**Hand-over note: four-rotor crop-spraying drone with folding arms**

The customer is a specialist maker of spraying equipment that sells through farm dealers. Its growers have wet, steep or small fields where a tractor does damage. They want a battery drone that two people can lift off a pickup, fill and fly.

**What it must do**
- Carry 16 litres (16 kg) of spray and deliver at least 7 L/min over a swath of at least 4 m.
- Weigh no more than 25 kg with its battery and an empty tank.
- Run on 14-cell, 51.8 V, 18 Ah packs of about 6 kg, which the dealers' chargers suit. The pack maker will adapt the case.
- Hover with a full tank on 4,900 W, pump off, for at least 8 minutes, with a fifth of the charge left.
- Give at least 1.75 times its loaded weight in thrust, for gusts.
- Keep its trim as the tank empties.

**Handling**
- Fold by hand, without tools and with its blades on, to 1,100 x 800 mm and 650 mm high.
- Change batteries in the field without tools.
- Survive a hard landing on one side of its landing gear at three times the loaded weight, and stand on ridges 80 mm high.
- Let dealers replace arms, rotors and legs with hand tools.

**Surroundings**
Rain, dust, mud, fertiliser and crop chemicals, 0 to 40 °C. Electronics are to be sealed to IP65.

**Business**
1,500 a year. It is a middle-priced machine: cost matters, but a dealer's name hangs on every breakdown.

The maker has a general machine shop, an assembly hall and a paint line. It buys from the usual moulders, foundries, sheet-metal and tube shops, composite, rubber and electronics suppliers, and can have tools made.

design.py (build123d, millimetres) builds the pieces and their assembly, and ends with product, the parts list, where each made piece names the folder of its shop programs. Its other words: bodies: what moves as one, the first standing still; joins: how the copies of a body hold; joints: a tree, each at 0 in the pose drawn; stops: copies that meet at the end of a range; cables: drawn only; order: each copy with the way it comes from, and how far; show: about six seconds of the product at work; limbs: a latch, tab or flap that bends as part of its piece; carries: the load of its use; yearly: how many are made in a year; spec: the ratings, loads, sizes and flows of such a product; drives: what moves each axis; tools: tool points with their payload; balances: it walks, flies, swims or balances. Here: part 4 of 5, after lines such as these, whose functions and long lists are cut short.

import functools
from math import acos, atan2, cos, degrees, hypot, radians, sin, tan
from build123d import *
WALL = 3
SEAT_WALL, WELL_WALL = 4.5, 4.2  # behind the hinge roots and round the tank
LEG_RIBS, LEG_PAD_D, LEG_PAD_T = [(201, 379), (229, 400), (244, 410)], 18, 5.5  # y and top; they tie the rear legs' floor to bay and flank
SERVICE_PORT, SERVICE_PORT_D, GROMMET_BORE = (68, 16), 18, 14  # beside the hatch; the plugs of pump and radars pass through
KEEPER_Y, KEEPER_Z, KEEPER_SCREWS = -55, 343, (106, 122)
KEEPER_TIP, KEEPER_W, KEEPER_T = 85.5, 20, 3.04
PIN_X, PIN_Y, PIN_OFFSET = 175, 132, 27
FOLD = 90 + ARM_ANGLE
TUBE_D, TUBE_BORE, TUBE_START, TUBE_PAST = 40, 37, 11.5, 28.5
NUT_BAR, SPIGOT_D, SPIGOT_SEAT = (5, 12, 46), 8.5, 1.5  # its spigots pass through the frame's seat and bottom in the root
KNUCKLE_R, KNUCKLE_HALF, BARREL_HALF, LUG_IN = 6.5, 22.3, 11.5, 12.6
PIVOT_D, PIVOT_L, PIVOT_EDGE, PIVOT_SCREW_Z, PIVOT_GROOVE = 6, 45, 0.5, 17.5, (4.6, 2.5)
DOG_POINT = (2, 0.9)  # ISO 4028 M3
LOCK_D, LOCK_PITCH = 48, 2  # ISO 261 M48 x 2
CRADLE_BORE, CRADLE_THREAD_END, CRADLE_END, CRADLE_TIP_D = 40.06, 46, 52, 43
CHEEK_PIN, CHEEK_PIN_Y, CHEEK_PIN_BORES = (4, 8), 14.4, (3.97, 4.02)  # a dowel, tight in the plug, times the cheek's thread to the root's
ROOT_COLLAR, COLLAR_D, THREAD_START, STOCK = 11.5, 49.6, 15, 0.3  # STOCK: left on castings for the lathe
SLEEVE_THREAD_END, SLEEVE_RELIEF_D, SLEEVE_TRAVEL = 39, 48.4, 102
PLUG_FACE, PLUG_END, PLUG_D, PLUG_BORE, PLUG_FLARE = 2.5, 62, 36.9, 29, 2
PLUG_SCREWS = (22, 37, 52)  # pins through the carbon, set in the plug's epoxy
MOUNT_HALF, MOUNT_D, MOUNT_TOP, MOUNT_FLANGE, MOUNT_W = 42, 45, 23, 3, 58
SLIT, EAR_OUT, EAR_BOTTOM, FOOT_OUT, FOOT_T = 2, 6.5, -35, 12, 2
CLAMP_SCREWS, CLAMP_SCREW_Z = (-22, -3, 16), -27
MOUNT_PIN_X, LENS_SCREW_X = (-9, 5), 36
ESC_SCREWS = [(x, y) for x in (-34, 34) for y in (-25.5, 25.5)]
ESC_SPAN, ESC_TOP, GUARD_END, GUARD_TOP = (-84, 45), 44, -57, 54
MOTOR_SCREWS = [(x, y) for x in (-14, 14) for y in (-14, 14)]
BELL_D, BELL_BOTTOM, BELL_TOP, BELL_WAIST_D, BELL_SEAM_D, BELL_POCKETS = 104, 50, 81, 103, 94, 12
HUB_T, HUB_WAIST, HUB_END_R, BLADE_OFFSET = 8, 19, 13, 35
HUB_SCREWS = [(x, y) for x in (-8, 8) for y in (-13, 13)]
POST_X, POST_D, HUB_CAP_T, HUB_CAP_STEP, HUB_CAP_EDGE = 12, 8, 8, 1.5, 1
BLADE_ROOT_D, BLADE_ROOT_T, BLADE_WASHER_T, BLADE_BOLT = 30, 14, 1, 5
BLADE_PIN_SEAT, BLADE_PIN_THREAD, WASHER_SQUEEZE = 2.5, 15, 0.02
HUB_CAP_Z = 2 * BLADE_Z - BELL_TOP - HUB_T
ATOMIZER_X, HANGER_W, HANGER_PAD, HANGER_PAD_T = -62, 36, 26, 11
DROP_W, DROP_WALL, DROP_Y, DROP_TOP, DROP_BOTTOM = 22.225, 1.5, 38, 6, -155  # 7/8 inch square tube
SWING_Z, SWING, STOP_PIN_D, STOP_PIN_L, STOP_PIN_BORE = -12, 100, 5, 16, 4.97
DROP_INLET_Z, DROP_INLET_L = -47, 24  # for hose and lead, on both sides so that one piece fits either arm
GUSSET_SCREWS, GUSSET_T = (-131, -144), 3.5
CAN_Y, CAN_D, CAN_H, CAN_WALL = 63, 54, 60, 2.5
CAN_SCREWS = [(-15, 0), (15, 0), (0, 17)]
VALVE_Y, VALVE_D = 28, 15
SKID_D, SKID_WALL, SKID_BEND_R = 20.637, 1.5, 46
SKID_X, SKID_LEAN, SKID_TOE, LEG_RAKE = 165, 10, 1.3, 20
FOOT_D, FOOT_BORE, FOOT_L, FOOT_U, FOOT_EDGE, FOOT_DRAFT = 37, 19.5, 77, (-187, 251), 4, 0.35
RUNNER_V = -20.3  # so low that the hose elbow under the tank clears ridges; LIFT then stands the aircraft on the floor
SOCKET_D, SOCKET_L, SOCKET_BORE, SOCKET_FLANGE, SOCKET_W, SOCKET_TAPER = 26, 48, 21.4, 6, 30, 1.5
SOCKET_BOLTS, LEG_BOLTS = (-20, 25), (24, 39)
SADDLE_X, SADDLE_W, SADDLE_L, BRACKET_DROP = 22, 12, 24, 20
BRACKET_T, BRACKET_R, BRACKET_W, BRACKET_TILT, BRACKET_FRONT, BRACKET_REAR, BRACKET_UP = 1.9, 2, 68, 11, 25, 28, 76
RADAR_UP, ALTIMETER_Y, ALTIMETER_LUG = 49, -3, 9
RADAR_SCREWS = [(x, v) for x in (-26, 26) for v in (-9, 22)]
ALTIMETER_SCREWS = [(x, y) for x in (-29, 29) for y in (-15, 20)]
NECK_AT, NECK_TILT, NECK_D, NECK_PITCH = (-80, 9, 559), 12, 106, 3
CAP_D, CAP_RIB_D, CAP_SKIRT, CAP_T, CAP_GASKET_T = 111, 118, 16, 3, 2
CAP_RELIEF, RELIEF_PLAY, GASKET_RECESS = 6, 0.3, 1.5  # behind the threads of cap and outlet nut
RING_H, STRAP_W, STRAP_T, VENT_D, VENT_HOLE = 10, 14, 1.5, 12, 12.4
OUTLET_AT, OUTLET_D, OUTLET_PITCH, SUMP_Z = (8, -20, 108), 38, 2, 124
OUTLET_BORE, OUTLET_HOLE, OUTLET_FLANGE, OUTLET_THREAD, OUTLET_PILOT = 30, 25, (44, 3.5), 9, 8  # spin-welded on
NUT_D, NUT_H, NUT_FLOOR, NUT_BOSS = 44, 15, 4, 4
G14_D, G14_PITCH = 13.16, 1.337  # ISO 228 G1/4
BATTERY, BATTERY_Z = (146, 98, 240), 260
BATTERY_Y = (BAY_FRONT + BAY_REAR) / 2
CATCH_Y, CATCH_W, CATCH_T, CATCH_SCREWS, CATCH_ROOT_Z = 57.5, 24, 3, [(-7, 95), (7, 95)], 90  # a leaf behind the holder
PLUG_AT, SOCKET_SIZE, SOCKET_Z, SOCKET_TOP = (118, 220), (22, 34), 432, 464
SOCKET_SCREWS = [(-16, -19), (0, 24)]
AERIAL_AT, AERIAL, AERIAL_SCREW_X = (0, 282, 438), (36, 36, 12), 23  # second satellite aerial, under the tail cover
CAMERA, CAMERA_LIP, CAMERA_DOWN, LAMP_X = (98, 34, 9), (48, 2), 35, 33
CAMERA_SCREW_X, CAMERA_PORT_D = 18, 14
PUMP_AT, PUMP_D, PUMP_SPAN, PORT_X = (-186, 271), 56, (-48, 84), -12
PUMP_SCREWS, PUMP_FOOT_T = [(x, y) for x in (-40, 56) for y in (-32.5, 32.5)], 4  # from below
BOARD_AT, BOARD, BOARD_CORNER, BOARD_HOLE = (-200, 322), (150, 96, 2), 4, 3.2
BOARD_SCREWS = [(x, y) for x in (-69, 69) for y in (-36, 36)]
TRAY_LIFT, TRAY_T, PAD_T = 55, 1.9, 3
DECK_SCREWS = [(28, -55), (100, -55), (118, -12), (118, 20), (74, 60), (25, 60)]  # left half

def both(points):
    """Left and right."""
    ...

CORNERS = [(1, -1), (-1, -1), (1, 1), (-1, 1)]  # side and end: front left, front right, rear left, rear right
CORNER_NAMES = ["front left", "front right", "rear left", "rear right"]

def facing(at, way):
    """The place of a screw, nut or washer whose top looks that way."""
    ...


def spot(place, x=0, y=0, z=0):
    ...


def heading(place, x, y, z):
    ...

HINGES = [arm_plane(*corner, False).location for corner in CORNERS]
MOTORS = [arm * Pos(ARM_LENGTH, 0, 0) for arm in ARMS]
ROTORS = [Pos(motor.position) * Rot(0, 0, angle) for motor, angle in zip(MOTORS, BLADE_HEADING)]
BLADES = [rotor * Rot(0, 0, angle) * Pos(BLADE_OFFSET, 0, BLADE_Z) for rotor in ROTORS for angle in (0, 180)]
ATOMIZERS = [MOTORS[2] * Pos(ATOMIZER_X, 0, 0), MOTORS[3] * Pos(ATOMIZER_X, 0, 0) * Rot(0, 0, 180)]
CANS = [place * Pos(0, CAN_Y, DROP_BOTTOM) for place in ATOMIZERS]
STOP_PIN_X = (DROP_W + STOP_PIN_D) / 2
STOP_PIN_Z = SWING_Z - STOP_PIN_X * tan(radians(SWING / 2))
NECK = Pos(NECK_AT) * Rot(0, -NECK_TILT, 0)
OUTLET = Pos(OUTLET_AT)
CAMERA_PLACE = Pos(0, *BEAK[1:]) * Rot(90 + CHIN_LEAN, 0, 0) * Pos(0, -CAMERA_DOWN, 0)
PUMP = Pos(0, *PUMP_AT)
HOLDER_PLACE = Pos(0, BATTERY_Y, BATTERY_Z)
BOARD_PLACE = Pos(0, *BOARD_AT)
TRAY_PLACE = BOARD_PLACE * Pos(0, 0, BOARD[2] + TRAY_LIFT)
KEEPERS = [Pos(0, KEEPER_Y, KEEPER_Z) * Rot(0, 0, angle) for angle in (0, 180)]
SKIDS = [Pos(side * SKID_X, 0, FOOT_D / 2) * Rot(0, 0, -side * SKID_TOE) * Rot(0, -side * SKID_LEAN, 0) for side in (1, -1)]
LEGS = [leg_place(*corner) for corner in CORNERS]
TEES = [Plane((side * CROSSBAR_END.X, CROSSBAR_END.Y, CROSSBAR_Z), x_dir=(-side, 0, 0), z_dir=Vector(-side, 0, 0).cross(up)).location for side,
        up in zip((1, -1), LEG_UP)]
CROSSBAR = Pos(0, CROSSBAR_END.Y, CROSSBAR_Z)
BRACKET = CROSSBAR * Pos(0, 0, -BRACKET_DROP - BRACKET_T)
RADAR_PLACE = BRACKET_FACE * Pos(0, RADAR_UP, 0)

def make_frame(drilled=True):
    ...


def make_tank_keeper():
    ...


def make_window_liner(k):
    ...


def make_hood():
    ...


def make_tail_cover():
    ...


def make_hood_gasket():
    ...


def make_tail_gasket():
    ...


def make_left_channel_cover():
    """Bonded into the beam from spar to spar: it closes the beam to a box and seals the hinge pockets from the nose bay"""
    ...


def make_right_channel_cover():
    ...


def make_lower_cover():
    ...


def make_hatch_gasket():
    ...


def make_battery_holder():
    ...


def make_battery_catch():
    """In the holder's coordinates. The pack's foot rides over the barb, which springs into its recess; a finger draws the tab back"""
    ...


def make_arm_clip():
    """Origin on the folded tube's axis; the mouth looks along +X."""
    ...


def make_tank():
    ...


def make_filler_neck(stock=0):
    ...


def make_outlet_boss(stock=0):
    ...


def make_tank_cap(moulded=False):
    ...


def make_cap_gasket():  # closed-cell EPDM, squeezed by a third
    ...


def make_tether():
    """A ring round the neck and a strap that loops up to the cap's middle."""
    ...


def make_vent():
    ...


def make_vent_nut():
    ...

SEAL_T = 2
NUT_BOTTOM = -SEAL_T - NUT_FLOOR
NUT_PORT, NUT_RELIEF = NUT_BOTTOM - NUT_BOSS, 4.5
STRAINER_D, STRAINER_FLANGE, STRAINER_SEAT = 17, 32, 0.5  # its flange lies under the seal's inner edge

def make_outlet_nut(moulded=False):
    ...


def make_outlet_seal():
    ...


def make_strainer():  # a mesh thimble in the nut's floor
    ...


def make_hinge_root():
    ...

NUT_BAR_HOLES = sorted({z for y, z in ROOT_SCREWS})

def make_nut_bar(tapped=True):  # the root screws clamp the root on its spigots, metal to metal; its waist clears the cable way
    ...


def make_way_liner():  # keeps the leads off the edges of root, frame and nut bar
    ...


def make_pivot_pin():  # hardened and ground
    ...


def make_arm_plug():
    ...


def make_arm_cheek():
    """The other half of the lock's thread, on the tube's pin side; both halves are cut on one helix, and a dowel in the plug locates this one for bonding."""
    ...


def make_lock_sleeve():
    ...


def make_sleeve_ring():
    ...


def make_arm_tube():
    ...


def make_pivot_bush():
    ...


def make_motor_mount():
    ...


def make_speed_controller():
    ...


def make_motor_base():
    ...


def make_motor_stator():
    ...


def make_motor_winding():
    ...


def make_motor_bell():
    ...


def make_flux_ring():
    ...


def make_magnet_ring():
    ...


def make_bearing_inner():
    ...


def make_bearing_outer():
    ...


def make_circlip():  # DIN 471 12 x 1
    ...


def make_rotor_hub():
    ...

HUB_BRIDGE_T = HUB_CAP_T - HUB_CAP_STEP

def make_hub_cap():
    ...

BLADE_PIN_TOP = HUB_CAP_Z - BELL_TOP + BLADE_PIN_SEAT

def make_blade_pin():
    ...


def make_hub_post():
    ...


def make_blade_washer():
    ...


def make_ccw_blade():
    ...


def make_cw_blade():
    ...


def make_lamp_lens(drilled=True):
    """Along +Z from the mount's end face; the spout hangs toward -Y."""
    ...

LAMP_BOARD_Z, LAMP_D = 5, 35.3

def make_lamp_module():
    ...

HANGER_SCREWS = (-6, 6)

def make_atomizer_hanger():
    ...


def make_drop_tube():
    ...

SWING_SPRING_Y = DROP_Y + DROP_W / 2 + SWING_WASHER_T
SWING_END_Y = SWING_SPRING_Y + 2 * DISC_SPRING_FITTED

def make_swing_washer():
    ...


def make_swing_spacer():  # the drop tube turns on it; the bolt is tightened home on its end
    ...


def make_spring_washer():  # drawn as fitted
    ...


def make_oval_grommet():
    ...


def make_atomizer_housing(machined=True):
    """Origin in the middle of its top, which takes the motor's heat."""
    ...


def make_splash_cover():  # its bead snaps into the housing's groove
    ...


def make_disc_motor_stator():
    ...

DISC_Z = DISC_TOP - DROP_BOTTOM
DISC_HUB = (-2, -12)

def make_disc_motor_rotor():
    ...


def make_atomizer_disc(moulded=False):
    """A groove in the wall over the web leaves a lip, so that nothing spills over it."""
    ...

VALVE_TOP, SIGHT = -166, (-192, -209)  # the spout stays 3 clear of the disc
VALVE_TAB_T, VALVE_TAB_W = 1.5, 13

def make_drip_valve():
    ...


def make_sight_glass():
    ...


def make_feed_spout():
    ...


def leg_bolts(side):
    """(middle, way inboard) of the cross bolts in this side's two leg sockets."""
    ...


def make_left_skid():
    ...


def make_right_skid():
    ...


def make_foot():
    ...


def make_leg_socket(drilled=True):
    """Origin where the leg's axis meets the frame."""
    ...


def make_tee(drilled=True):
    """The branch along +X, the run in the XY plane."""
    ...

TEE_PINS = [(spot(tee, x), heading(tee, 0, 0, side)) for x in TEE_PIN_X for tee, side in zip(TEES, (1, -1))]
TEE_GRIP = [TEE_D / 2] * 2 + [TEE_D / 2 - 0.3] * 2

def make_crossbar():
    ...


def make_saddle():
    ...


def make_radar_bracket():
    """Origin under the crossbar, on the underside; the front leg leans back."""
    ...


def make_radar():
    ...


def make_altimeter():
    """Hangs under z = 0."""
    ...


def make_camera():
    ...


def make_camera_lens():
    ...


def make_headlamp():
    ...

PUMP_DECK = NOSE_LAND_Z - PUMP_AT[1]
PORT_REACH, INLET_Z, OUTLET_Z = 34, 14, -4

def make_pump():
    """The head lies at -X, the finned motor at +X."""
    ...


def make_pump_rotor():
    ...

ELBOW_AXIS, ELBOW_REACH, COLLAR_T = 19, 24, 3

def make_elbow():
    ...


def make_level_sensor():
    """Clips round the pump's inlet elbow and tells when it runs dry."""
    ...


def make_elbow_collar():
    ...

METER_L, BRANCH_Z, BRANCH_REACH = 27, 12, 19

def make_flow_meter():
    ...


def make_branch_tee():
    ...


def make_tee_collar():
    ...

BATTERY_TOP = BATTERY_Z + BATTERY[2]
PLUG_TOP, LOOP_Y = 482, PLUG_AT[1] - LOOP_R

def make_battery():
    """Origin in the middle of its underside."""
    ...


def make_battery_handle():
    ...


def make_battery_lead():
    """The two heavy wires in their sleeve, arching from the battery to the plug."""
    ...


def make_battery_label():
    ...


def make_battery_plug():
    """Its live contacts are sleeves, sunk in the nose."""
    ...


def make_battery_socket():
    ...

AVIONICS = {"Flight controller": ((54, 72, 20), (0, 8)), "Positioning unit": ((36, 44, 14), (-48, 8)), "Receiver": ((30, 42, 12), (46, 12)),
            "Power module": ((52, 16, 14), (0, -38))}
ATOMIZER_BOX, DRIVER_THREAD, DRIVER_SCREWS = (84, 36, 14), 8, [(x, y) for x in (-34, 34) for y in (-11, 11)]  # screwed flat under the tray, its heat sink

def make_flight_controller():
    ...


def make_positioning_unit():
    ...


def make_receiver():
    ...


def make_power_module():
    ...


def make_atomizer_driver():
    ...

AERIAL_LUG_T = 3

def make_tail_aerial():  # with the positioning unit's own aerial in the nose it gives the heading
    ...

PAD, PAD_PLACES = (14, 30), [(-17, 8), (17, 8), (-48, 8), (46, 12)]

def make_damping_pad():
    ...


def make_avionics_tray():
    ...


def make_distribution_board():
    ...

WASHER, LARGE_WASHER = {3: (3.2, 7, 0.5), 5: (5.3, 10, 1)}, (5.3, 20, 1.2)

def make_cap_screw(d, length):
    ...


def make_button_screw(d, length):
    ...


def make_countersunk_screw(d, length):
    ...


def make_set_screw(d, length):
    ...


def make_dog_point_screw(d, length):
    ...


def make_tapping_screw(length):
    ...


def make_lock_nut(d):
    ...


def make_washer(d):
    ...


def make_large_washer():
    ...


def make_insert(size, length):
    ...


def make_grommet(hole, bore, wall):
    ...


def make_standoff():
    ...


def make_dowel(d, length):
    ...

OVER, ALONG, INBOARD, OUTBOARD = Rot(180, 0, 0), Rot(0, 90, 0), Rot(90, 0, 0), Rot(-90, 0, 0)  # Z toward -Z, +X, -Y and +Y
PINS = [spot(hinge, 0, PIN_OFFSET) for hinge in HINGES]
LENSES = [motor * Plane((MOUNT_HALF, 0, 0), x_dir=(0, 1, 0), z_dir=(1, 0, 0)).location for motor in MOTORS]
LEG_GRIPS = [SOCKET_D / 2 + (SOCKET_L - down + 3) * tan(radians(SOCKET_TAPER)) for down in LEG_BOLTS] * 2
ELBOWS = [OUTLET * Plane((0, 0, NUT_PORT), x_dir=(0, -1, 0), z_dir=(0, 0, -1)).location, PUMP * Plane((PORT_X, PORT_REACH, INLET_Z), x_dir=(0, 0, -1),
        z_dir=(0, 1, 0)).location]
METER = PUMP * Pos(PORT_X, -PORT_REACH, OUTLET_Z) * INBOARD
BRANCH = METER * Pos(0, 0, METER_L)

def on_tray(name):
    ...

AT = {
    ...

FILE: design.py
    "Blade pin": [rotor * Pos(x, 0, BELL_TOP) for rotor in ROTORS for x in (BLADE_OFFSET, -BLADE_OFFSET)],
    "Hub screw": [rotor * Pos(x, y, BELL_TOP + HUB_T) for rotor in ROTORS for x, y in HUB_SCREWS],
    "Hub post": [rotor * Pos(x, 0, BELL_TOP + HUB_T) for rotor in ROTORS for x in (POST_X, -POST_X)],
    "Blade washer": [place * Pos(0, 0, z) for place in BLADES for z in (-BLADE_ROOT_T / 2 - BLADE_WASHER_T, BLADE_ROOT_T / 2 - WASHER_SQUEEZE)],
    "CW blade": BLADES[:2] + BLADES[6:],
    "CCW blade": BLADES[2:6],
    "Hub cap": [rotor * Pos(0, 0, HUB_CAP_Z) for rotor in ROTORS],
    "Blade bolt": [rotor * Pos(x, 0, HUB_CAP_Z + HUB_CAP_T) for rotor in ROTORS for x in (BLADE_OFFSET, -BLADE_OFFSET)],
    "Post screw": [rotor * Pos(x, 0, HUB_CAP_Z + HUB_BRIDGE_T) for rotor in ROTORS for x in (POST_X, -POST_X)],
    "Lamp lens": LENSES,
    "Lamp module": [lens * Pos(0, 0, LAMP_BOARD_Z) for lens in LENSES],
    "Lens screw": [motor * Pos(LENS_SCREW_X, way * MOUNT_D / 2, 0) * Rot(-way * 90, 0, 0) for motor in MOTORS for way in (1, -1)],
    "Atomizer hanger": ATOMIZERS,
    "Hanger screw": [place * Pos(x, -EAR_OUT, CLAMP_SCREW_Z) * INBOARD for place in ATOMIZERS for x in HANGER_SCREWS],
    "Stop pin": [place * Pos(way * STOP_PIN_X, HANGER_PAD - 10, STOP_PIN_Z) * OUTBOARD for place, way in zip(ATOMIZERS, (1, -1))],
    "Swing washer": [place * Pos(0, y, SWING_Z) * OUTBOARD for place in ATOMIZERS for y in (HANGER_PAD, DROP_Y + DROP_W / 2)],
    "Swing spacer": [place * Pos(0, HANGER_PAD, SWING_Z) * OUTBOARD for place in ATOMIZERS],
    "Spring washer": [place * Pos(0, y, SWING_Z) * turn for place in ATOMIZERS for y, turn in ((SWING_SPRING_Y, OUTBOARD), (SWING_END_Y, INBOARD))],
    "Swing bolt washer": [place * Pos(0, SWING_END_Y, SWING_Z) * OUTBOARD for place in ATOMIZERS],
    "Swing bolt": [place * Pos(0, SWING_END_Y + LARGE_WASHER[2], SWING_Z) * OUTBOARD for place in ATOMIZERS],
    "Drop tube": ATOMIZERS,
    "Oval grommet": [place * Plane((way * DROP_W / 2, DROP_Y, DROP_INLET_Z), x_dir=(0, 0, 1), z_dir=(way, 0, 0)).location for place in ATOMIZERS for way in (1, -1)],
    "Atomizer housing": CANS,
    "Gusset screw": [place * Pos(0, DROP_Y + DROP_W / 2 - DROP_WALL - VALVE_TAB_T, z) * INBOARD for place in ATOMIZERS for z in GUSSET_SCREWS],
    "Gusset nut": [place * Pos(0, DROP_Y + DROP_W / 2 + GUSSET_T, z) * OUTBOARD for place in ATOMIZERS for z in GUSSET_SCREWS],
    "Disc motor stator": CANS,
    "Disc motor rotor": CANS,
    "Can screw": [can * Pos(x, y, 0) for can in CANS for x, y in CAN_SCREWS],
    "Splash cover": [can * Pos(0, 0, -CAN_H) for can in CANS],
    "Atomizer disc": [can * Pos(0, 0, DISC_Z) for can in CANS],
    "Disc washer": [can * Pos(0, 0, DISC_Z + DISC_HUB[1]) * OVER for can in CANS],
    "Disc screw": [can * Pos(0, 0, DISC_Z + DISC_HUB[1] - WASHER[3][2]) * OVER for can in CANS],
    "Drip valve": ATOMIZERS,
    "Sight glass": [place * Pos(0, VALVE_Y, SIGHT[1]) for place in ATOMIZERS],
    "Feed spout": [place * Pos(0, VALVE_Y, SIGHT[1]) for place in ATOMIZERS],
    "Left skid": SKIDS[:1],
    "Right skid": SKIDS[1:],
    "Foot": [place * Pos(0, u, RUNNER_V) * OUTBOARD for place in SKIDS for u in FOOT_U],
    "Leg socket": LEGS,
    "Leg bolt": [facing(at - way * grip, -way) for side in (1, -1) for (at, way), grip in zip(leg_bolts(side), LEG_GRIPS)],
    "Leg nut": [facing(at + way * grip, way) for side in (1, -1) for (at, way), grip in zip(leg_bolts(side), LEG_GRIPS)],
    "Socket bolt": [leg * Pos(x, 0, LEG_PAD_T + WASHER[5][2]) for leg in LEGS for x in SOCKET_BOLTS],
    "Socket washer": [leg * Pos(x, 0, LEG_PAD_T) for leg in LEGS for x in SOCKET_BOLTS],
    "Socket nut": [leg * Pos(x, 0, -SOCKET_FLANGE) * OVER for leg in LEGS for x in SOCKET_BOLTS],
    "Tee": TEES,
    "Crossbar": [CROSSBAR],
    "Tee screw": [facing(at + way * grip, way) for (at, way), grip in zip(TEE_PINS, TEE_GRIP)],
    "Tee nut": [facing(at - way * grip, -way) for (at, way), grip in zip(TEE_PINS, TEE_GRIP)],
    "Saddle": [CROSSBAR * Pos(x, 0, 0) for x in (SADDLE_X, -SADDLE_X)],
    "Radar bracket": [BRACKET],
    "Saddle screw": [BRACKET * Pos(x, 0, 0) * OVER for x in (SADDLE_X, -SADDLE_X)],
    "Saddle nut": [CROSSBAR * Pos(x, 0, SKID_D / 2) for x in (SADDLE_X, -SADDLE_X)],
    "Radar": [RADAR_PLACE],
    "Altimeter": [BRACKET],
    "Altimeter screw": [BRACKET * Pos(x, y, -ALTIMETER_LUG) * OVER for x, y in ALTIMETER_SCREWS],
    "Altimeter nut": [BRACKET * Pos(x, y, BRACKET_T) for x, y in ALTIMETER_SCREWS],
    "Radar screw": [RADAR_PLACE * Pos(x, v, -BRACKET_T) * OVER for x, v in RADAR_SCREWS],
    "Camera": [CAMERA_PLACE],
    "Camera lens": [CAMERA_PLACE * Pos(0, 0, CAMERA[2] - 1)],
    "Headlamp": [CAMERA_PLACE * Pos(x, 0, CAMERA[2] - 2) for x in (LAMP_X, -LAMP_X)],
    "Camera screw": [CAMERA_PLACE * Pos(x, 0, -WALL) * OVER for x in (CAMERA_SCREW_X, -CAMERA_SCREW_X)],
    "Pump": [PUMP],
    "Pump rotor": [PUMP],
    "Pump screw": [PUMP * Pos(x, y, PUMP_DECK - PUMP_FOOT_T) * OVER for x, y in PUMP_SCREWS],
    "Elbow": ELBOWS,
    "Elbow collar": [elbow * Pos(ELBOW_REACH, 0, ELBOW_AXIS) * ALONG for elbow in ELBOWS],
    "Flow meter": [METER],
    "Branch tee": [BRANCH],
    "Tee collar": [BRANCH * Pos(way * BRANCH_REACH, 0, BRANCH_Z) * Rot(0, way * 90, 0) for way in (1, -1)],
    "Tank": [Location()],
    "Tank keeper": KEEPERS,
    "Keeper screw": [keeper * Pos(x, 0, -KEEPER_T) * OVER for keeper in KEEPERS for x in KEEPER_SCREWS],
    "Filler neck": [NECK],
    "Outlet boss": [OUTLET],
    "Tank cap": [NECK],
    "Cap gasket": [NECK * Pos(0, 0, -1)],
    "Tether": [NECK],
    "Vent": [NECK],
    "Vent nut": [NECK * Pos(0, 0, CAP_GASKET_T)],
    "Outlet nut": [OUTLET],
    "Outlet seal": [OUTLET * Pos(0, 0, -SEAL_T - 0.2)],
    "Strainer": [OUTLET],
    "Level sensor": [ELBOWS[1] * Pos(0, 0, ELBOW_AXIS)],
    "Distribution board": [BOARD_PLACE],
    "Standoff": [BOARD_PLACE * Pos(x, y, BOARD[2]) for x, y in BOARD_SCREWS],
    "Avionics tray": [TRAY_PLACE],
    "Tray screw": [TRAY_PLACE * Pos(x, y, TRAY_T) for x, y in BOARD_SCREWS],
    "Deck screw": [TRAY_PLACE * Pos(x, y, TRAY_T) for x, y in both(DECK_SCREWS)],
    "Damping pad": [*(TRAY_PLACE * Pos(x, y, TRAY_T) for x, y in PAD_PLACES), TRAY_PLACE * Pos(*AVIONICS["Power module"][1], TRAY_T) * Rot(0, 0, 90)],
    "Flight controller": [on_tray("Flight controller")],
    "Positioning unit": [on_tray("Positioning unit")],
    "Receiver": [on_tray("Receiver")],
    "Power module": [on_tray("Power module")],
    "Atomizer driver": [TRAY_PLACE * OVER],
    "Driver screw": [TRAY_PLACE * Pos(x, y, TRAY_T) for x, y in DRIVER_SCREWS],
    "Tail aerial": [Pos(AERIAL_AT)],
    "Aerial screw": [Pos(AERIAL_AT) * Pos(x, 0, AERIAL_LUG_T) for x in (AERIAL_SCREW_X, -AERIAL_SCREW_X)],
    "Battery socket": [Pos(*PLUG_AT, SOCKET_Z)],
    "Socket screw": [Pos(PLUG_AT[0] + x, PLUG_AT[1] + y, SOCKET_Z + 3) for x, y in SOCKET_SCREWS],
    "Battery": [HOLDER_PLACE],
    "Battery handle": [Pos(0, BATTERY_Y, BATTERY_TOP)],
    "Battery lead": [Pos(PLUG_AT[0], LOOP_Y, 0)],
    "Battery plug": [Pos(*PLUG_AT, SOCKET_TOP)],
}


LIFT = -RUNNER_V * cos(radians(SKID_LEAN))  # from the heights drawn above to those over the floor
AT = {name: [Pos(0, 0, LIFT) * place for place in places] for name, places in AT.items()}


def standing(at):
    """A drawn point's place when the aircraft stands on the floor."""
    x, y, z = at
    return [x, y, z + LIFT]


def placed(name, piece):
    return [place * piece for place in AT[name]]


if __name__ == "__main__":
    assembly = Compound(children=[
        *placed("Frame", make_frame()),  # Frame
        *placed("Insert", make_insert(3, 5)),  # Insert
        *placed("Deck insert", make_insert(4, 6)),  # Deck insert
        *placed("Blind insert", make_insert(4, 6)),  # Blind insert
        *placed("Front window liner", make_window_liner(0)),  # Front window liner
        *placed("Rear window liner", make_window_liner(2)),  # Rear window liner
        *placed("Hood", make_hood()),  # Hood
        *placed("Tail cover", make_tail_cover()),  # Tail cover
        *placed("Hood gasket", make_hood_gasket()),  # Hood gasket
        *placed("Tail gasket", make_tail_gasket()),  # Tail gasket
        *placed("Battery label", make_battery_label()),  # Battery label
        *placed("Left channel cover", make_left_channel_cover()),  # Left channel cover
        *placed("Right channel cover", make_right_channel_cover()),  # Right channel cover
        *placed("Cover screw", make_cap_screw(3, 8)),  # Cover screw
        *placed("Lower cover", make_lower_cover()),  # Lower cover
        *placed("Hatch gasket", make_hatch_gasket()),  # Hatch gasket
        *placed("Hatch screw", make_tapping_screw(9.5)),  # Hatch screw
        *placed("Grommet", make_grommet(SERVICE_PORT_D, GROMMET_BORE, WALL)),  # Grommet
        *placed("Arm clip", make_arm_clip()),  # Arm clip
        *placed("Clip screw", make_tapping_screw(13)),  # Clip screw
        *placed("Battery holder", make_battery_holder()),  # Battery holder
        *placed("Holder screw", make_cap_screw(4, 14)),  # Holder screw
        *placed("Holder nut", make_lock_nut(4)),  # Holder nut
        *placed("Battery catch", make_battery_catch()),  # Battery catch
        *placed("Catch screw", make_tapping_screw(9.5)),  # Catch screw
        *placed("Way liner", make_way_liner()),  # Way liner
        *placed("Hinge root", make_hinge_root()),  # Hinge root
        *placed("Root screw", make_countersunk_screw(5, 20)),  # Root screw
        *placed("Nut bar", make_nut_bar()),  # Nut bar
        *placed("Pivot pin", make_pivot_pin()),  # Pivot pin
        *placed("Pivot screw", make_dog_point_screw(3, 4)),  # Pivot screw
        *placed("Arm plug", make_arm_plug()),  # Arm plug
        *placed("Pivot bush", make_pivot_bush()),  # Pivot bush
        *placed("Arm tube", make_arm_tube()),  # Arm tube
        *placed("Arm cheek", make_arm_cheek()),  # Arm cheek
        *placed("Cheek pin", make_dowel(*CHEEK_PIN)),  # Cheek pin
        *placed("Plug screw", make_set_screw(4, 5)),  # Plug screw
        *placed("Lock sleeve", make_lock_sleeve()),  # Lock sleeve
        *placed("Sleeve ring", make_sleeve_ring()),  # Sleeve ring
        *placed("Motor mount", make_motor_mount()),  # Motor mount
        *placed("Clamp screw", make_cap_screw(4, 14)),  # Clamp screw
        *placed("Mount pin", make_set_screw(3, 4)),  # Mount pin
        *placed("Speed controller", make_speed_controller()),  # Speed controller
        *placed("Controller screw", make_cap_screw(3, 10)),  # Controller screw
        *placed("Motor base", make_motor_base()),  # Motor base
        *placed("Motor stator", make_motor_stator()),  # Motor stator
        *placed("Motor winding", make_motor_winding()),  # Motor winding
        *placed("Motor bell", make_motor_bell()),  # Motor bell
        *placed("Flux ring", make_flux_ring()),  # Flux ring
        *placed("Magnet ring", make_magnet_ring()),  # Magnet ring
        *placed("Bearing outer", make_bearing_outer()),  # Bearing outer
        *placed("Bearing inner", make_bearing_inner()),  # Bearing inner
        *placed("Circlip", make_circlip()),  # Circlip
        *placed("Motor screw", make_cap_screw(4, 25)),  # Motor screw
        *placed("Rotor hub", make_rotor_hub()),  # Rotor hub
        *placed("Blade pin", make_blade_pin()),  # Blade pin
        *placed("Hub screw", make_cap_screw(4, 12)),  # Hub screw
        *placed("Hub post", make_hub_post()),  # Hub post
        *placed("Blade washer", make_blade_washer()),  # Blade washer
        *placed("CW blade", make_cw_blade()),  # CW blade
        *placed("CCW blade", make_ccw_blade()),  # CCW blade
        *placed("Hub cap", make_hub_cap()),  # Hub cap
        *placed("Blade bolt", make_countersunk_screw(BLADE_BOLT, 16)),  # Blade bolt
        *placed("Post screw", make_countersunk_screw(4, 30)),  # Post screw
        *placed("Lamp lens", make_lamp_lens()),  # Lamp lens

        *placed("Lamp module", make_lamp_module()),  # Lamp module
        *placed("Lens screw", make_tapping_screw(9.5)),  # Lens screw
        *placed("Atomizer hanger", make_atomizer_hanger()),  # Atomizer hanger
        *placed("Hanger screw", make_cap_screw(4, 14)),  # Hanger screw
        *placed("Stop pin", make_dowel(STOP_PIN_D, STOP_PIN_L)),  # Stop pin
        *placed("Swing washer", make_swing_washer()),  # Swing washer
        *placed("Swing spacer", make_swing_spacer()),  # Swing spacer
        *placed("Spring washer", make_spring_washer()),  # Spring washer
        *placed("Swing bolt washer", make_large_washer()),  # Swing bolt washer
        *placed("Swing bolt", make_cap_screw(5, 35)),  # Swing bolt
        *placed("Drop tube", make_drop_tube()),  # Drop tube
        *placed("Oval grommet", make_oval_grommet()),  # Oval grommet
        *placed("Atomizer housing", make_atomizer_housing()),  # Atomizer housing
        *placed("Gusset screw", make_button_screw(4, 12)),  # Gusset screw
        *placed("Gusset nut", make_lock_nut(4)),  # Gusset nut
        *placed("Disc motor stator", make_disc_motor_stator()),  # Disc motor stator
        *placed("Disc motor rotor", make_disc_motor_rotor()),  # Disc motor rotor
        *placed("Can screw", make_button_screw(3, 8)),  # Can screw
        *placed("Splash cover", make_splash_cover()),  # Splash cover
        *placed("Atomizer disc", make_atomizer_disc()),  # Atomizer disc
        *placed("Disc washer", make_washer(3)),  # Disc washer
        *placed("Disc screw", make_button_screw(3, 8)),  # Disc screw
        *placed("Drip valve", make_drip_valve()),  # Drip valve
        *placed("Sight glass", make_sight_glass()),  # Sight glass
        *placed("Feed spout", make_feed_spout()),  # Feed spout
        *placed("Left skid", make_left_skid()),  # Left skid
        *placed("Right skid", make_right_skid()),  # Right skid
        *placed("Foot", make_foot()),  # Foot
        *placed("Leg socket", make_leg_socket()),  # Leg socket
        *placed("Leg bolt", make_button_screw(4, 35)),  # Leg bolt
        *placed("Leg nut", make_lock_nut(4)),  # Leg nut
        *placed("Socket bolt", make_cap_screw(5, 20)),  # Socket bolt
        *placed("Socket washer", make_washer(5)),  # Socket washer
        *placed("Socket nut", make_lock_nut(5)),  # Socket nut
        *placed("Tee", make_tee()),  # Tee
        *placed("Crossbar", make_crossbar()),  # Crossbar
        *placed("Tee screw", make_button_screw(3, 30)),  # Tee screw
        *placed("Tee nut", make_lock_nut(3)),  # Tee nut
        *placed("Saddle", make_saddle()),  # Saddle
        *placed("Radar bracket", make_radar_bracket()),  # Radar bracket
        *placed("Saddle screw", make_button_screw(4, 40)),  # Saddle screw
        *placed("Saddle nut", make_lock_nut(4)),  # Saddle nut
        *placed("Radar", make_radar()),  # Radar
        *placed("Altimeter", make_altimeter()),  # Altimeter
        *placed("Altimeter screw", make_cap_screw(3, 16)),  # Altimeter screw
        *placed("Altimeter nut", make_lock_nut(3)),  # Altimeter nut
        *placed("Radar screw", make_cap_screw(3, 8)),  # Radar screw
        *placed("Camera", make_camera()),  # Camera
        *placed("Camera lens", make_camera_lens()),  # Camera lens
        *placed("Headlamp", make_headlamp()),  # Headlamp
        *placed("Camera screw", make_cap_screw(3, 8)),  # Camera screw
        *placed("Pump", make_pump()),  # Pump
        *placed("Pump rotor", make_pump_rotor()),  # Pump rotor
        *placed("Pump screw", make_cap_screw(4, 10)),  # Pump screw
        *placed("Elbow", make_elbow()),  # Elbow
        *placed("Elbow collar", make_elbow_collar()),  # Elbow collar
        *placed("Flow meter", make_flow_meter()),  # Flow meter
        *placed("Branch tee", make_branch_tee()),  # Branch tee
        *placed("Tee collar", make_tee_collar()),  # Tee collar
        *placed("Tank", make_tank()),  # Tank
        *placed("Tank keeper", make_tank_keeper()),  # Tank keeper
        *placed("Keeper screw", make_cap_screw(4, 8)),  # Keeper screw
        *placed("Filler neck", make_filler_neck()),  # Filler neck
        *placed("Outlet boss", make_outlet_boss()),  # Outlet boss
        *placed("Tank cap", make_tank_cap()),  # Tank cap
        *placed("Cap gasket", make_cap_gasket()),  # Cap gasket
        *placed("Tether", make_tether()),  # Tether
        *placed("Vent", make_vent()),  # Vent
        *placed("Vent nut", make_vent_nut()),  # Vent nut
        *placed("Outlet nut", make_outlet_nut()),  # Outlet nut
        *placed("Outlet seal", make_outlet_seal()),  # Outlet seal
        *placed("Strainer", make_strainer()),  # Strainer
        *placed("Level sensor", make_level_sensor()),  # Level sensor
        *placed("Distribution board", make_distribution_board()),  # Distribution board
        *placed("Standoff", make_standoff()),  # Standoff
        *placed("Avionics tray", make_avionics_tray()),  # Avionics tray
        *placed("Tray screw", make_cap_screw(3, 8)),  # Tray screw
        *placed("Deck screw", make_cap_screw(4, 8)),  # Deck screw
        *placed("Damping pad", make_damping_pad()),  # Damping pad
        *placed("Flight controller", make_flight_controller()),  # Flight controller
        *placed("Positioning unit", make_positioning_unit()),  # Positioning unit
        *placed("Receiver", make_receiver()),  # Receiver
        *placed("Power module", make_power_module()),  # Power module
        *placed("Atomizer driver", make_atomizer_driver()),  # Atomizer driver
        *placed("Driver screw", make_button_screw(3, 8)),  # Driver screw
        *placed("Tail aerial", make_tail_aerial()),  # Tail aerial
        *placed("Aerial screw", make_cap_screw(3, 8)),  # Aerial screw
        *placed("Battery socket", make_battery_socket()),  # Battery socket
        *placed("Socket screw", make_cap_screw(3, 8)),  # Socket screw
        *placed("Battery", make_battery()),  # Battery
        *placed("Battery handle", make_battery_handle()),  # Battery handle
        *placed("Battery lead", make_battery_lead()),  # Battery lead
        *placed("Battery plug", make_battery_plug()),  # Battery plug
    ])


# ---------------------------------------------------------------- the product

DARK, BLACK, LIME, BLUE, RUBBER = "#333335 plastic", "#232325 plastic", "#b4c02c plastic", "#2a2ab8 plastic", "black rubber"
COATED, ANODISED, NYLON = "#333335 paint", "#303032 anodised aluminium", "PA6-GF30"
MOTOR = "brushless outrunner motor 9616, 100 KV, 14S, 3.6 kW peak, with two sealed 6901 bearings"
DISC_MOTOR = "brushless outrunner motor 4020, 320 KV, 14S 300 W, with two sealed bearings"
PUMP_UNIT = "diaphragm pump with brushless motor 14S 150 W, 8 L/min, 8 bar, with its controller"
PACK = "lithium polymer battery 14S 18 Ah 51.8 V 25 C, with protection board, thermistor, lead and plug"
CAMERA_UNIT = "camera with two LED lamps, 12 V 8 W, IP67, with supply lead and video lead"
VALVE = "anti-drip check valve for 8 mm hose, with sight glass, spout and bracket"
ELBOW, BRANCH_UNIT = "push-in elbow G1/4, 12 mm tube, 10 bar, with O-ring", "push-in branch tee G1/4, 8 mm tube, 10 bar, with O-ring"


def made(folder, material, finish, **more):
    return {"folder": folder, "material": material, "finish": finish, **more}


def bought(what, finish=None, material=None, grams=None, **more):
    return {"bought": what, **{key: value for key, value in (("finish", finish), ("material", material), ("grams", grams)) if value}, **more}


def stainless(what):
    return bought(what, "stainless steel", "stainless steel 304")


def blackened(what):
    return bought(what, "blackened steel", "stainless steel 304")


def thread(male, d, pitch, start, end):
    return {"male": male, "d": d, "pitch": pitch, "from": list(start), "to": list(end)}


def ear_threads(xs):
    return [thread(False, 4, 0.7, (x, SLIT / 2, CLAMP_SCREW_Z), (x, EAR_OUT, CLAMP_SCREW_Z)) for x in xs]


G14_STUD = thread(True, G14_D, G14_PITCH, (0, 0, 0), (0, 0, -7))
LOCK_THREAD = thread(True, LOCK_D, LOCK_PITCH, (THREAD_START, 0, 0), (CRADLE_THREAD_END, 0, 0))

# Every screw that goes into a metal thread without a lock nut, covers apart, is set with medium thread locker.
PIECES = {
    "Frame": made("frame", NYLON, DARK),
    "Insert": bought("INSERT M3x5"),
    "Deck insert": bought("INSERT M4x6"),
    "Blind insert": bought("INSERT M4x6"),
    "Front window liner": bought("EPDM sleeve 25 x 22.6 x 8, cut from tube", RUBBER, "rubber EPDM", 0.8),
    "Rear window liner": bought("EPDM sleeve 22 x 19.6 x 24, cut from tube", RUBBER, "rubber EPDM", 2.3),
    "Hood": made("hood", "ASA", LIME),
    "Tail cover": made("tail_cover", "ASA", LIME),
    "Hood gasket": bought("self-adhesive closed-cell EPDM foam tape 3 x 3, cut to length", RUBBER, "foam", 1.5),
    "Tail gasket": bought("self-adhesive closed-cell EPDM foam tape 3 x 3, cut to length", RUBBER, "foam", 1.5),
    "Battery label": bought("self-adhesive polyester label 90 x 20 x 0.25, printed: leave battery in while moving arms", "#d8cf2a plastic", "polyester", 0.6),
    "Left channel cover": made("left_channel_cover", NYLON, DARK),
    "Right channel cover": made("right_channel_cover", NYLON, DARK),
    "Cover screw": blackened("ISO4762 M3x8"),
    "Lower cover": made("lower_cover", NYLON, DARK),
    "Hatch gasket": made("hatch_gasket", "foam", RUBBER),  # closed-cell EPDM
    "Hatch screw": stainless("TAPPING 2.9x9.5"),
    "Grommet": bought("cable grommet for an 18 mm hole in a 3 mm wall, bore 14, EPDM", RUBBER, "rubber EPDM", 1.2),
    "Arm clip": made("arm_clip", "TPU", DARK),
    "Clip screw": blackened("TAPPING 2.9x13"),
    "Battery holder": made("battery_holder", NYLON, DARK),
    "Holder screw": stainless("ISO4762 M4x14"),
    "Holder nut": blackened("ISO10511 M4"),
    "Battery catch": made("battery_catch", "acetal (POM)", DARK),
    "Catch screw": stainless("TAPPING 2.9x9.5"),
    "Way liner": made("way_liner", "TPU", DARK),
    "Hinge root": made("hinge_root", "aluminium A380", COATED,
                       threads=[LOCK_THREAD, *(thread(False, 3, 0.5, (0, PIN_OFFSET + KNUCKLE_R, z), (0, PIN_OFFSET + PIVOT_D / 2, z)) for z in (-PIVOT_SCREW_Z,
                               PIVOT_SCREW_Z))]),
    "Root screw": blackened("ISO10642 M5x20"),
    "Nut bar": made("nut_bar", "aluminium A380", "aluminium", threads=[thread(False, 5, 0.8, (SEAT_WALL + SPIGOT_SEAT, 0, z), (-NUT_BAR[0], 0, z)) for z in NUT_BAR_HOLES]),
    "Pivot pin": made("pivot_pin", "stainless steel 420", "stainless steel"),
    "Pivot screw": bought("set screw with dog point ISO 4028 M3 x 4", "stainless steel", "stainless steel 304", 0.15, threads=[thread(True, 3, 0.5, (0, 0, 0), (0, 0, DOG_POINT[1] - 4))]),
    "Arm plug": made("arm_plug", "aluminium A380", COATED, threads=[thread(False, 4, 0.7, (x, -PLUG_D / 2, 0), (x, -PLUG_BORE / 2, 0)) for x in PLUG_SCREWS]),
    "Pivot bush": bought("flanged composite bush 6 x 8 x 8, flange 12", "tin-plated steel", "mild steel strip with sintered bronze and PTFE lining", 1.8),
    "Arm tube": bought("carbon fibre tube 40 x 37 x 582, roll wrapped, drilled", "#2b2b2d plastic", "carbon fibre", 165),
    "Arm cheek": made("arm_cheek", "aluminium 6061-T6", ANODISED, threads=[LOCK_THREAD]),
    "Cheek pin": stainless("ISO2338 4x8"),
    "Plug screw": blackened("ISO4026 M4x5"),
    "Lock sleeve": made("lock_sleeve", NYLON, DARK, threads=[thread(False, LOCK_D, LOCK_PITCH, (0, 0, THREAD_START), (0, 0, SLEEVE_THREAD_END))]),
    "Sleeve ring": bought("ORING 40x2", RUBBER, "rubber EPDM"),
    "Motor mount": made("motor_mount", "aluminium 6063-T6", ANODISED,
                        threads=[*ear_threads(CLAMP_SCREWS), *(thread(False, 3, 0.5, (x, way * MOUNT_D / 2, 0),
                                (x, way * TUBE_D / 2, 0)) for x in MOUNT_PIN_X for way in (1, -1))]),
    "Clamp screw": blackened("ISO4762 M4x14"),
    "Mount pin": blackened("ISO4026 M3x4"),
    "Speed controller": bought("brushless speed controller 14S 80 A, 120 A peak, potted, IPX7", ANODISED, "aluminium", 300,
                               threads=[thread(False, 3, 0.5, (x, y, MOUNT_TOP), (x, y, MOUNT_TOP + 9)) for x, y in ESC_SCREWS]),
    "Controller screw": blackened("ISO4762 M3x10"),
    "Motor base": bought(MOTOR, ANODISED, "aluminium", 105, threads=[thread(False, 4, 0.7, (x, y, ESC_TOP), (x, y, ESC_TOP + 11)) for x, y in MOTOR_SCREWS]),
    "Motor stator": bought(MOTOR, "blackened steel", "electrical steel", 270),
    "Motor winding": bought(MOTOR, "copper", "copper", 150),
    "Motor bell": bought(MOTOR, "#3b3b3d paint", "aluminium", 75, threads=[thread(False, 4, 0.7, (x, y, BELL_TOP), (x, y, BELL_TOP - 5.5)) for x, y in HUB_SCREWS]),
    "Flux ring": bought(MOTOR, "#3b3b3d paint", "steel", 95),
    "Magnet ring": bought(MOTOR, "nickel", "NdFeB", 40),
    "Bearing outer": bought(MOTOR, "steel", "steel", 7),
    "Bearing inner": bought(MOTOR, "steel", "steel", 4),
    "Circlip": bought(MOTOR, "blackened steel", "spring steel", 0.5),
    "Motor screw": stainless("ISO4762 M4x25"),
    "Rotor hub": made("rotor_hub", "aluminium 6061-T6", ANODISED, threads=[thread(False, 4, 0.7, (x, 0, HUB_T), (x, 0, 0)) for x in (POST_X, -POST_X)]),
    "Blade pin": made("blade_pin", "stainless steel 303", "stainless steel",
                      threads=[thread(False, BLADE_BOLT, 0.8, (0, 0, BLADE_PIN_TOP), (0, 0, BLADE_PIN_TOP - BLADE_PIN_THREAD + 2))]),
    "Hub screw": blackened("ISO4762 M4x12"),
    "Hub post": bought("aluminium spacer 8 x 4.3 x 16", ANODISED, "aluminium", 1.5),
    "Blade washer": bought("PTFE friction washer 12.2 x 24 x 1", DARK, "PTFE", 0.7),
    "CW blade": bought("folding propeller blade for a 40 x 15 inch rotor, clockwise, carbon-filled nylon", BLACK, "PA6-GF30",
                       140),
    "CCW blade": bought("folding propeller blade for a 40 x 15 inch rotor, counter-clockwise, carbon-filled nylon", BLACK, "PA6-GF30",
                        140),
    "Hub cap": made("hub_cap", "aluminium 6061-T6", ANODISED),
    "Blade bolt": blackened("ISO10642 M5x16"),
    "Post screw": blackened("ISO10642 M4x30"),
    "Lamp lens": made("lamp_lens", "PC", "clear"),
    "Lamp module": bought("LED navigation lamp module 12 V 1.5 W, 35 x 26, with lead", "white plastic", "FR4", 5),
    "Lens screw": blackened("TAPPING 2.9x9.5"),
    "Atomizer hanger": made("atomizer_hanger", "aluminium 6061-T6", ANODISED,
                            threads=[*ear_threads(HANGER_SCREWS), thread(False, 5, 0.8, (0, HANGER_PAD, SWING_Z), (0, 17, SWING_Z))]),
    "Hanger screw": blackened("ISO4762 M4x14"),
    "Stop pin": bought("hardened dowel pin ISO 8734 5 m6 x 16", "stainless steel", "stainless steel 420", 2.4),
    "Swing washer": bought("nylon friction washer 8.2 x 18 x 0.9", DARK, "PA6", 0.2),
    "Swing spacer": bought("stainless steel spacer sleeve 8 x 5.3 x 25.6", "stainless steel", "stainless steel 304", 5.7),
    "Spring washer": bought("disc spring DIN 2093 B, 16 x 8.2 x 0.6, 410 N, stainless", "stainless steel", "stainless spring steel 301", 0.7, flexible=True),
    "Swing bolt washer": bought("large washer M5, 20 x 1.2, stainless", "blackened steel", "stainless steel 304", 2.75),
    "Swing bolt": blackened("ISO4762 M5x35"),
    "Drop tube": made("drop_tube", "aluminium 6063-T6", ANODISED),
    "Oval grommet": bought("oval cable grommet for a 24 x 14 slot in a 1.5 mm wall, EPDM", RUBBER, "rubber EPDM", 0.8),
    "Atomizer housing": made("atomizer_housing", "aluminium A380", COATED),
    "Gusset screw": stainless("ISO7380 M4x12"),
    "Gusset nut": blackened("ISO10511 M4"),
    "Disc motor stator": bought(DISC_MOTOR, "copper", "steel", 85, threads=[thread(False, 3, 0.5, (x, y, -WALL), (x, y, -WALL - 7)) for x, y in CAN_SCREWS]),
    "Disc motor rotor": bought(DISC_MOTOR, "steel", "steel", 65,
                               threads=[thread(False, 3, 0.5, (0, 0, DISC_Z + DISC_HUB[1] + 0.3), (0, 0, DISC_Z + DISC_HUB[1] + 10.3))]),
    "Can screw": blackened("ISO7380 M3x8"),
    "Splash cover": made("splash_cover", "TPU", DARK),
    "Atomizer disc": made("atomizer_disc", "acetal (POM)", DARK),
    "Disc washer": stainless("ISO7089 M3"),
    "Disc screw": stainless("ISO7380 M3x8"),
    "Drip valve": bought(VALVE, DARK, "acetal (POM)", 14),
    "Sight glass": bought(VALVE, "clear", "PC", 3),
    "Feed spout": bought(VALVE, DARK, "acetal (POM)", 3),
    "Left skid": made("left_skid", "aluminium 6061-T6", COATED),
    "Right skid": made("right_skid", "aluminium 6061-T6", COATED),
    "Foot": made("foot", "rubber EPDM", RUBBER),
    "Leg socket": made("leg_socket", NYLON, DARK),
    "Leg bolt": blackened("ISO7380 M4x35"),
    "Leg nut": blackened("ISO10511 M4"),
    "Socket bolt": stainless("ISO4762 M5x20"),
    "Socket washer": stainless("ISO7089 M5"),
    "Socket nut": blackened("ISO7040 M5"),
    "Tee": made("tee", "aluminium A380", COATED),
    "Crossbar": made("crossbar", "aluminium 6061-T6", COATED),
    "Tee screw": blackened("ISO7380 M3x30"),
    "Tee nut": blackened("ISO10511 M3"),
    "Saddle": made("saddle", "aluminium 6063-T6", ANODISED),
    "Radar bracket": made("radar_bracket", "aluminium 5052-H32", ANODISED),
    "Saddle screw": stainless("ISO7380 M4x40"),
    "Saddle nut": blackened("ISO10511 M4"),
    "Radar": bought("obstacle radar 24 GHz, CAN, 12 V 2 W, IP67", "#4a4a4c plastic", "PC", 90, threads=[thread(False, 3, 0.5, (x, v, 0), (x, v, 8)) for x,
            v in RADAR_SCREWS]),
    "Altimeter": bought("terrain radar 24 GHz, CAN, 12 V 2 W, IP67", DARK, "PC", 110),
    "Altimeter screw": stainless("ISO4762 M3x16"),
    "Altimeter nut": blackened("ISO10511 M3"),
    "Radar screw": stainless("ISO4762 M3x8"),
    "Camera": bought(CAMERA_UNIT, DARK, "PC", 55, threads=[thread(False, 3, 0.5, (x, 0, 0), (x, 0, 6.5)) for x in (-CAMERA_SCREW_X, CAMERA_SCREW_X)]),
    "Camera lens": bought(CAMERA_UNIT, BLACK, "glass", 3),
    "Headlamp": bought(CAMERA_UNIT, "#8c8c80 plastic", "PC", 2),
    "Camera screw": stainless("ISO4762 M3x8"),
    "Pump": bought(PUMP_UNIT, DARK, "aluminium", 520,
                   threads=[thread(False, G14_D, G14_PITCH, (PORT_X, way * PORT_REACH, z), (PORT_X, way * (PORT_REACH - 10), z)) for way, z in ((1, INLET_Z), (-1, OUTLET_Z))]),
    "Pump rotor": bought(PUMP_UNIT, "steel", "steel", 130),
    "Pump screw": stainless("ISO4762 M4x10"),
    "Elbow": bought(ELBOW, BLACK, "PBT", 24, threads=[G14_STUD]),
    "Elbow collar": bought(ELBOW, BLUE, "acetal (POM)", 1),
    "Flow meter": bought("turbine flow meter G1/4, 0.5 to 10 L/min, Hall sensor 5 V, with O-ring", BLACK, "PA6", 30,
                         threads=[G14_STUD, thread(False, G14_D, G14_PITCH, (0, 0, METER_L), (0, 0, METER_L - 9))]),
    "Branch tee": bought(BRANCH_UNIT, BLACK, "PBT", 20, threads=[G14_STUD]),
    "Tee collar": bought(BRANCH_UNIT, BLUE, "acetal (POM)", 0.5),
    "Tank": made("tank", "HDPE", "#a4a4a6 plastic"),
    "Tank keeper": made("tank_keeper", "aluminium 5052-H32", ANODISED),
    "Keeper screw": blackened("ISO4762 M4x8"),
    "Filler neck": made("filler_neck", "HDPE", "#a4a4a6 plastic", threads=[thread(True, NECK_D, NECK_PITCH, (0, 0, 0), (0, 0, -CAP_SKIRT))]),
    "Outlet boss": made("outlet_boss", "HDPE", "#a4a4a6 plastic", threads=[thread(True, OUTLET_D, OUTLET_PITCH, (0, 0, 0), (0, 0, OUTLET_THREAD))]),
    "Tank cap": made("tank_cap", "PP", DARK, threads=[thread(False, NECK_D, NECK_PITCH, (0, 0, -CAP_SKIRT), (0, 0, CAP_GASKET_T - CAP_RELIEF))]),
    "Cap gasket": made("cap_gasket", "foam", RUBBER),  # closed-cell EPDM
    "Tether": made("tether", "TPU", DARK),
    "Vent": bought("tank breather valve M12 x 1.5, 15 L/min at 20 mbar, with sealing ring", BLACK, "PA6", 2,
                   threads=[thread(True, VENT_D, 1.5, (0, 0, CAP_GASKET_T), (0, 0, -6))]),
    "Vent nut": bought("nylon lock nut M12 x 1.5", BLACK, "PA6", 1, threads=[thread(False, VENT_D, 1.5, (0, 0, 0), (0, 0, -5))]),
    "Outlet nut": made("outlet_nut", "PP", DARK, threads=[thread(False, OUTLET_D, OUTLET_PITCH, (0, 0, NUT_BOTTOM + NUT_H), (0, 0, NUT_RELIEF - SEAL_T)),
                                                          thread(False, G14_D, G14_PITCH, (0, 0, NUT_PORT), (0, 0, -SEAL_T - STRAINER_SEAT))]),
    "Outlet seal": made("outlet_seal", "rubber EPDM", RUBBER),
    "Strainer": bought("suction strainer 17 x 46 with 32 mm flange, stainless mesh 50", "stainless steel", "stainless steel 304", 8),
    "Level sensor": bought("clip-on capacitive liquid sensor for an 18 mm pipe, 5 V, with lead", BLACK, "PP", 3),
    "Distribution board": made("distribution_board", "FR4", "green"),
    "Standoff": bought("hexagon standoff M3 x 55, male and female", "aluminium", "aluminium", 4, threads=[thread(True, 3, 0.5, (0, 0, 0), (0, 0, -7)),
            thread(False, 3, 0.5, (0, 0, TRAY_LIFT), (0, 0, TRAY_LIFT - 9))]),
    "Avionics tray": made("avionics_tray", "aluminium 5052-H32", ANODISED),
    "Tray screw": stainless("ISO4762 M3x8"),
    "Deck screw": stainless("ISO4762 M4x8"),
    "Damping pad": bought("self-adhesive damping foam pad 14 x 30 x 3", "grey rubber", "foam", 0.3),
    "Flight controller": bought("agricultural flight controller with two IMUs, CAN and eight PWM outputs, 5 V 3 W", DARK, "aluminium", 90),
    "Positioning unit": bought("RTK satellite receiver with one aerial built in and a socket for a second, two-aerial heading, CAN, 5 V 1.5 W", DARK, "aluminium", 45),
    "Receiver": bought("radio and video link receiver 2.4 GHz, with camera input and lamp switch, 5 V 3 W", DARK, "aluminium", 35),
    "Power module": bought("power module, 20 to 100 V in, 5 V 3 A out, with voltage sense", DARK, "aluminium", 30),
    "Atomizer driver": bought("two-channel brushless atomizer driver 14S 2 x 8 A, PWM input", DARK, "aluminium", 70,
                              threads=[thread(False, 3, 0.5, (x, y, 0), (x, y, DRIVER_THREAD)) for x, y in DRIVER_SCREWS]),
    "Driver screw": stainless("ISO7380 M3x8"),
    "Tail aerial": bought("active satellite patch aerial L1 and L2, IP67, with coaxial lead", DARK, "PC", 30),
    "Aerial screw": stainless("ISO4762 M3x8"),
    "Battery socket": bought("keyed anti-spark battery socket, two shrouded 7 mm pins, 150 A, 300 A peak", BLACK, "PA6", 45),
    "Socket screw": stainless("ISO4762 M3x8"),
    "Battery": bought(PACK, DARK, "lithium polymer cells", 5850),
    "Battery handle": bought(PACK, "#6a6a6c plastic", "webbing", 20),
    "Battery lead": bought(PACK, RUBBER, "copper", 90),
    "Battery plug": bought(PACK, "#d8cf2a plastic", "PA6", 40),
}


def copies(*names, share=0, of=1):
    """The copies of these pieces; with of, only those of one arm, blade or side out of so many."""
    return [f"{name}-{k + 1}" for name in names for k in range(share * len(AT[name]) // of, (share + 1) * len(AT[name]) // of)]


def place_of(copy):
    name, _, number = copy.rpartition("-")
    return AT[name][int(number) - 1]


BLADE_COPIES = [*copies("CW blade", of=2), *copies("CCW blade"), *copies("CW blade", share=1, of=2)]
TUBES = copies("Arm tube")
MOTOR_FIXED, MOTOR_TURNING = ("Motor base", "Motor stator", "Motor winding", "Bearing outer"), ("Motor bell", "Flux ring", "Magnet ring", "Bearing inner", "Circlip")
PACK_PARTS, VALVE_PARTS = ("Battery", "Battery handle", "Battery lead", "Battery plug"), ("Drip valve", "Sight glass", "Feed spout")
INSERTS, CHANNEL_COVERS = ("Insert", "Deck insert", "Blind insert"), ("Left channel cover", "Right channel cover")
WINDOW_LINERS = ("Front window liner", "Rear window liner")
SIDES = ["left", "right"]
UP, DOWN = [0, 0, 1], [0, 0, -1]
UNLOCKED = 360 * SLEEVE_TRAVEL / LOCK_PITCH
BLADE_SWING, STOW_SPLAY, CATCH_OPEN = 135, 12, 5

BODIES, JOINTS, STOPS, JOINS, DRIVES = {"frame": []}, [], [], [], []
for k, (corner, (side, end)) in enumerate(zip(CORNER_NAMES, CORNERS)):
    arm, rear = f"{corner} arm", f"rear {SIDES[k % 2]}"
    BODIES[arm] = [TUBES[k]] + copies("Arm plug", "Arm cheek", "Cheek pin", "Pivot bush", "Plug screw", "Motor mount", "Clamp screw", "Mount pin", "Speed controller",
                                      "Controller screw", *MOTOR_FIXED, "Motor screw",
                         "Lamp lens", "Lamp module", "Lens screw", share=k, of=4)
    BODIES[f"{corner} sleeve"] = copies("Lock sleeve", "Sleeve ring", share=k, of=4)
    BODIES[f"{corner} rotor"] = copies(*MOTOR_TURNING, "Rotor hub", "Blade pin", "Hub screw", "Hub post", "Blade washer", "Hub cap", "Blade bolt", "Post screw", share=k, of=4)
    first = {f"{corner} lock": UNLOCKED, f"{rear} lock": UNLOCKED, f"{SIDES[k % 2]} atomizer swing": SWING, **({f"{rear} fold": FOLD} if end < 0 else {})}
    JOINTS += [
        {"name": f"{corner} fold", "type": "hinge", "on": "frame", "moves": arm, "at": PINS[k], "axis": heading(HINGES[k], 0, 0, 1), "range": [0, FOLD], "after": first},
        {"name": f"{corner} lock", "type": "screw", "on": arm, "moves": f"{corner} sleeve", "at": HINGES[k].position, "axis": heading(HINGES[k], 1, 0, 0),
         "pitch": LOCK_PITCH, "range": [0, UNLOCKED], "comes_out": True},
        {"name": f"{corner} rotor", "type": "hinge", "on": arm, "moves": f"{corner} rotor", "at": spot(MOTORS[k], z=BELL_BOTTOM), "axis": [0, 0, side * end]}]
    STOPS += [{"joint": f"{corner} fold", "at": 0, "between": [TUBES[k], f"Hinge root-{k + 1}"]},
              {"joint": f"{corner} fold", "at": FOLD, "between": [TUBES[k], f"Arm clip-{k + 1}"]},
              {"joint": f"{corner} lock", "at": 0, "between": [f"Lock sleeve-{k + 1}", f"Hinge root-{k + 1}"]}]
    DRIVES.append({"joint": f"{corner} rotor", "by": [f"Motor stator-{k + 1}", f"Magnet ring-{k + 1}"], "rated": 4.5, "peak": 9, "speed": 24000})
    JOINS += [[TUBES[k], f"Arm plug-{k + 1}", "glue"], [f"Arm cheek-{k + 1}", TUBES[k], "glue"], [f"Motor mount-{k + 1}", TUBES[k], "clamp"],
              [f"Lamp module-{k + 1}", f"Lamp lens-{k + 1}", "glue"], [f"Cheek pin-{k + 1}", f"Arm plug-{k + 1}", "press"],
              *([pin, f"Rotor hub-{k + 1}", "press"] for pin in copies("Blade pin", share=k, of=4)),
              *([bush, f"Arm plug-{k + 1}", "press"] for bush in copies("Pivot bush", share=k, of=4)), *([screw, TUBES[k], "glue"] for screw in copies("Plug screw",
                      share=k, of=4))]
    for n in (2 * k, 2 * k + 1):
        name = f"{corner} blade {'ab'[n % 2]}"
        BODIES[name] = [BLADE_COPIES[n]]
        JOINTS.append({"name": name, "type": "hinge", "on": f"{corner} rotor", "moves": name, "at": BLADES[n].position, "axis": UP, "range": [-BLADE_SWING, BLADE_SWING],
                       "holds_by": [f"Blade washer-{2 * n + 2}", BLADE_COPIES[n]]})
for k, side in enumerate(SIDES):
    arm = f"rear {side} arm"
    BODIES[arm] += copies("Atomizer hanger", "Hanger screw", "Stop pin", "Swing washer", "Swing spacer", "Spring washer", "Swing bolt washer", "Swing bolt", share=k, of=2)
    BODIES[f"{side} atomizer"] = copies("Drop tube", "Oval grommet", "Atomizer housing", "Gusset screw", "Gusset nut", "Disc motor stator", "Can screw",
                                        "Splash cover", *VALVE_PARTS, share=k, of=2)
    BODIES[f"{side} disc"] = copies("Disc motor rotor", "Atomizer disc", "Disc washer", "Disc screw", share=k, of=2)
    JOINTS += [{"name": f"{side} atomizer swing", "type": "hinge", "on": arm, "moves": f"{side} atomizer", "at": spot(ATOMIZERS[k], 0, DROP_Y, SWING_Z),
                "axis": heading(MOTORS[k + 2], 0, 1, 0),
                "range": [0, SWING], "holds_by": [f"Swing washer-{2 * k + 2}", f"Drop tube-{k + 1}"]},
               {"name": f"{side} disc", "type": "hinge", "on": f"{side} atomizer", "moves": f"{side} disc", "at": CANS[k].position, "axis": DOWN}]
    STOPS += [{"joint": f"{side} atomizer swing", "at": angle, "between": [f"Drop tube-{k + 1}", f"Stop pin-{k + 1}"]} for angle in (0, SWING)]
    DRIVES.append({"joint": f"{side} disc", "by": [f"Disc motor stator-{k + 1}", f"Disc motor rotor-{k + 1}"], "rated": 0.17, "peak": 0.35, "speed": 84000})
    JOINS += [[f"Atomizer hanger-{k + 1}", TUBES[k + 2], "clamp"], [f"Stop pin-{k + 1}", f"Atomizer hanger-{k + 1}", "press"],
              [f"Splash cover-{k + 1}", f"Atomizer housing-{k + 1}", "snap"],
              *([grommet, f"Drop tube-{k + 1}", "snap"] for grommet in copies("Oval grommet", share=k, of=2)),
              *([foot, f"{side.capitalize()} skid-1", "press"] for foot in copies("Foot", share=k, of=2))]
BODIES.update({"pump rotor": ["Pump rotor-1"], "cap": copies("Tank cap", "Cap gasket", "Tether", "Vent", "Vent nut"), "battery": copies(*PACK_PARTS)})
JOINTS += [{"name": "pump", "type": "hinge", "on": "frame", "moves": "pump rotor", "at": PUMP.position, "axis": [1, 0, 0]},
           {"name": "cap", "type": "screw", "on": "frame", "moves": "cap", "at": NECK_AT, "axis": heading(NECK, 0, 0, 1), "pitch": NECK_PITCH, "range": [0, 2880],
            "comes_out": True},
           {"name": "battery", "type": "slide", "on": "frame", "moves": "battery", "at": [0, BATTERY_Y, BATTERY_Z], "axis": UP, "range": [0, 230], "comes_out": True,
            "after": {"battery catch": CATCH_OPEN}, "holds_by": "hand"}]  # lifted by its strap, it falls back to its seat, where the catch keeps it
LIMBS = [{"name": "battery catch", "of": "Battery catch-1", "box": [[-CATCH_W, 0, 0], [CATCH_W, 2 * CATCH_Y, CATCH_ROOT_Z]],
          "at": spot(HOLDER_PLACE, 0, CATCH_Y + CATCH_T / 2, CATCH_ROOT_Z), "axis": [1, 0, 0], "range": [0, CATCH_OPEN]}]
STOPS += [{"joint": "battery", "at": 0, "between": ["Battery-1", "Battery holder-1"]}]
DRIVES.append({"joint": "pump", "by": ["Pump-1", "Pump rotor-1"], "rated": 0.45, "peak": 0.9, "speed": 18000})
PADDED = ["Flight controller", "Flight controller", "Positioning unit", "Receiver", "Power module"]
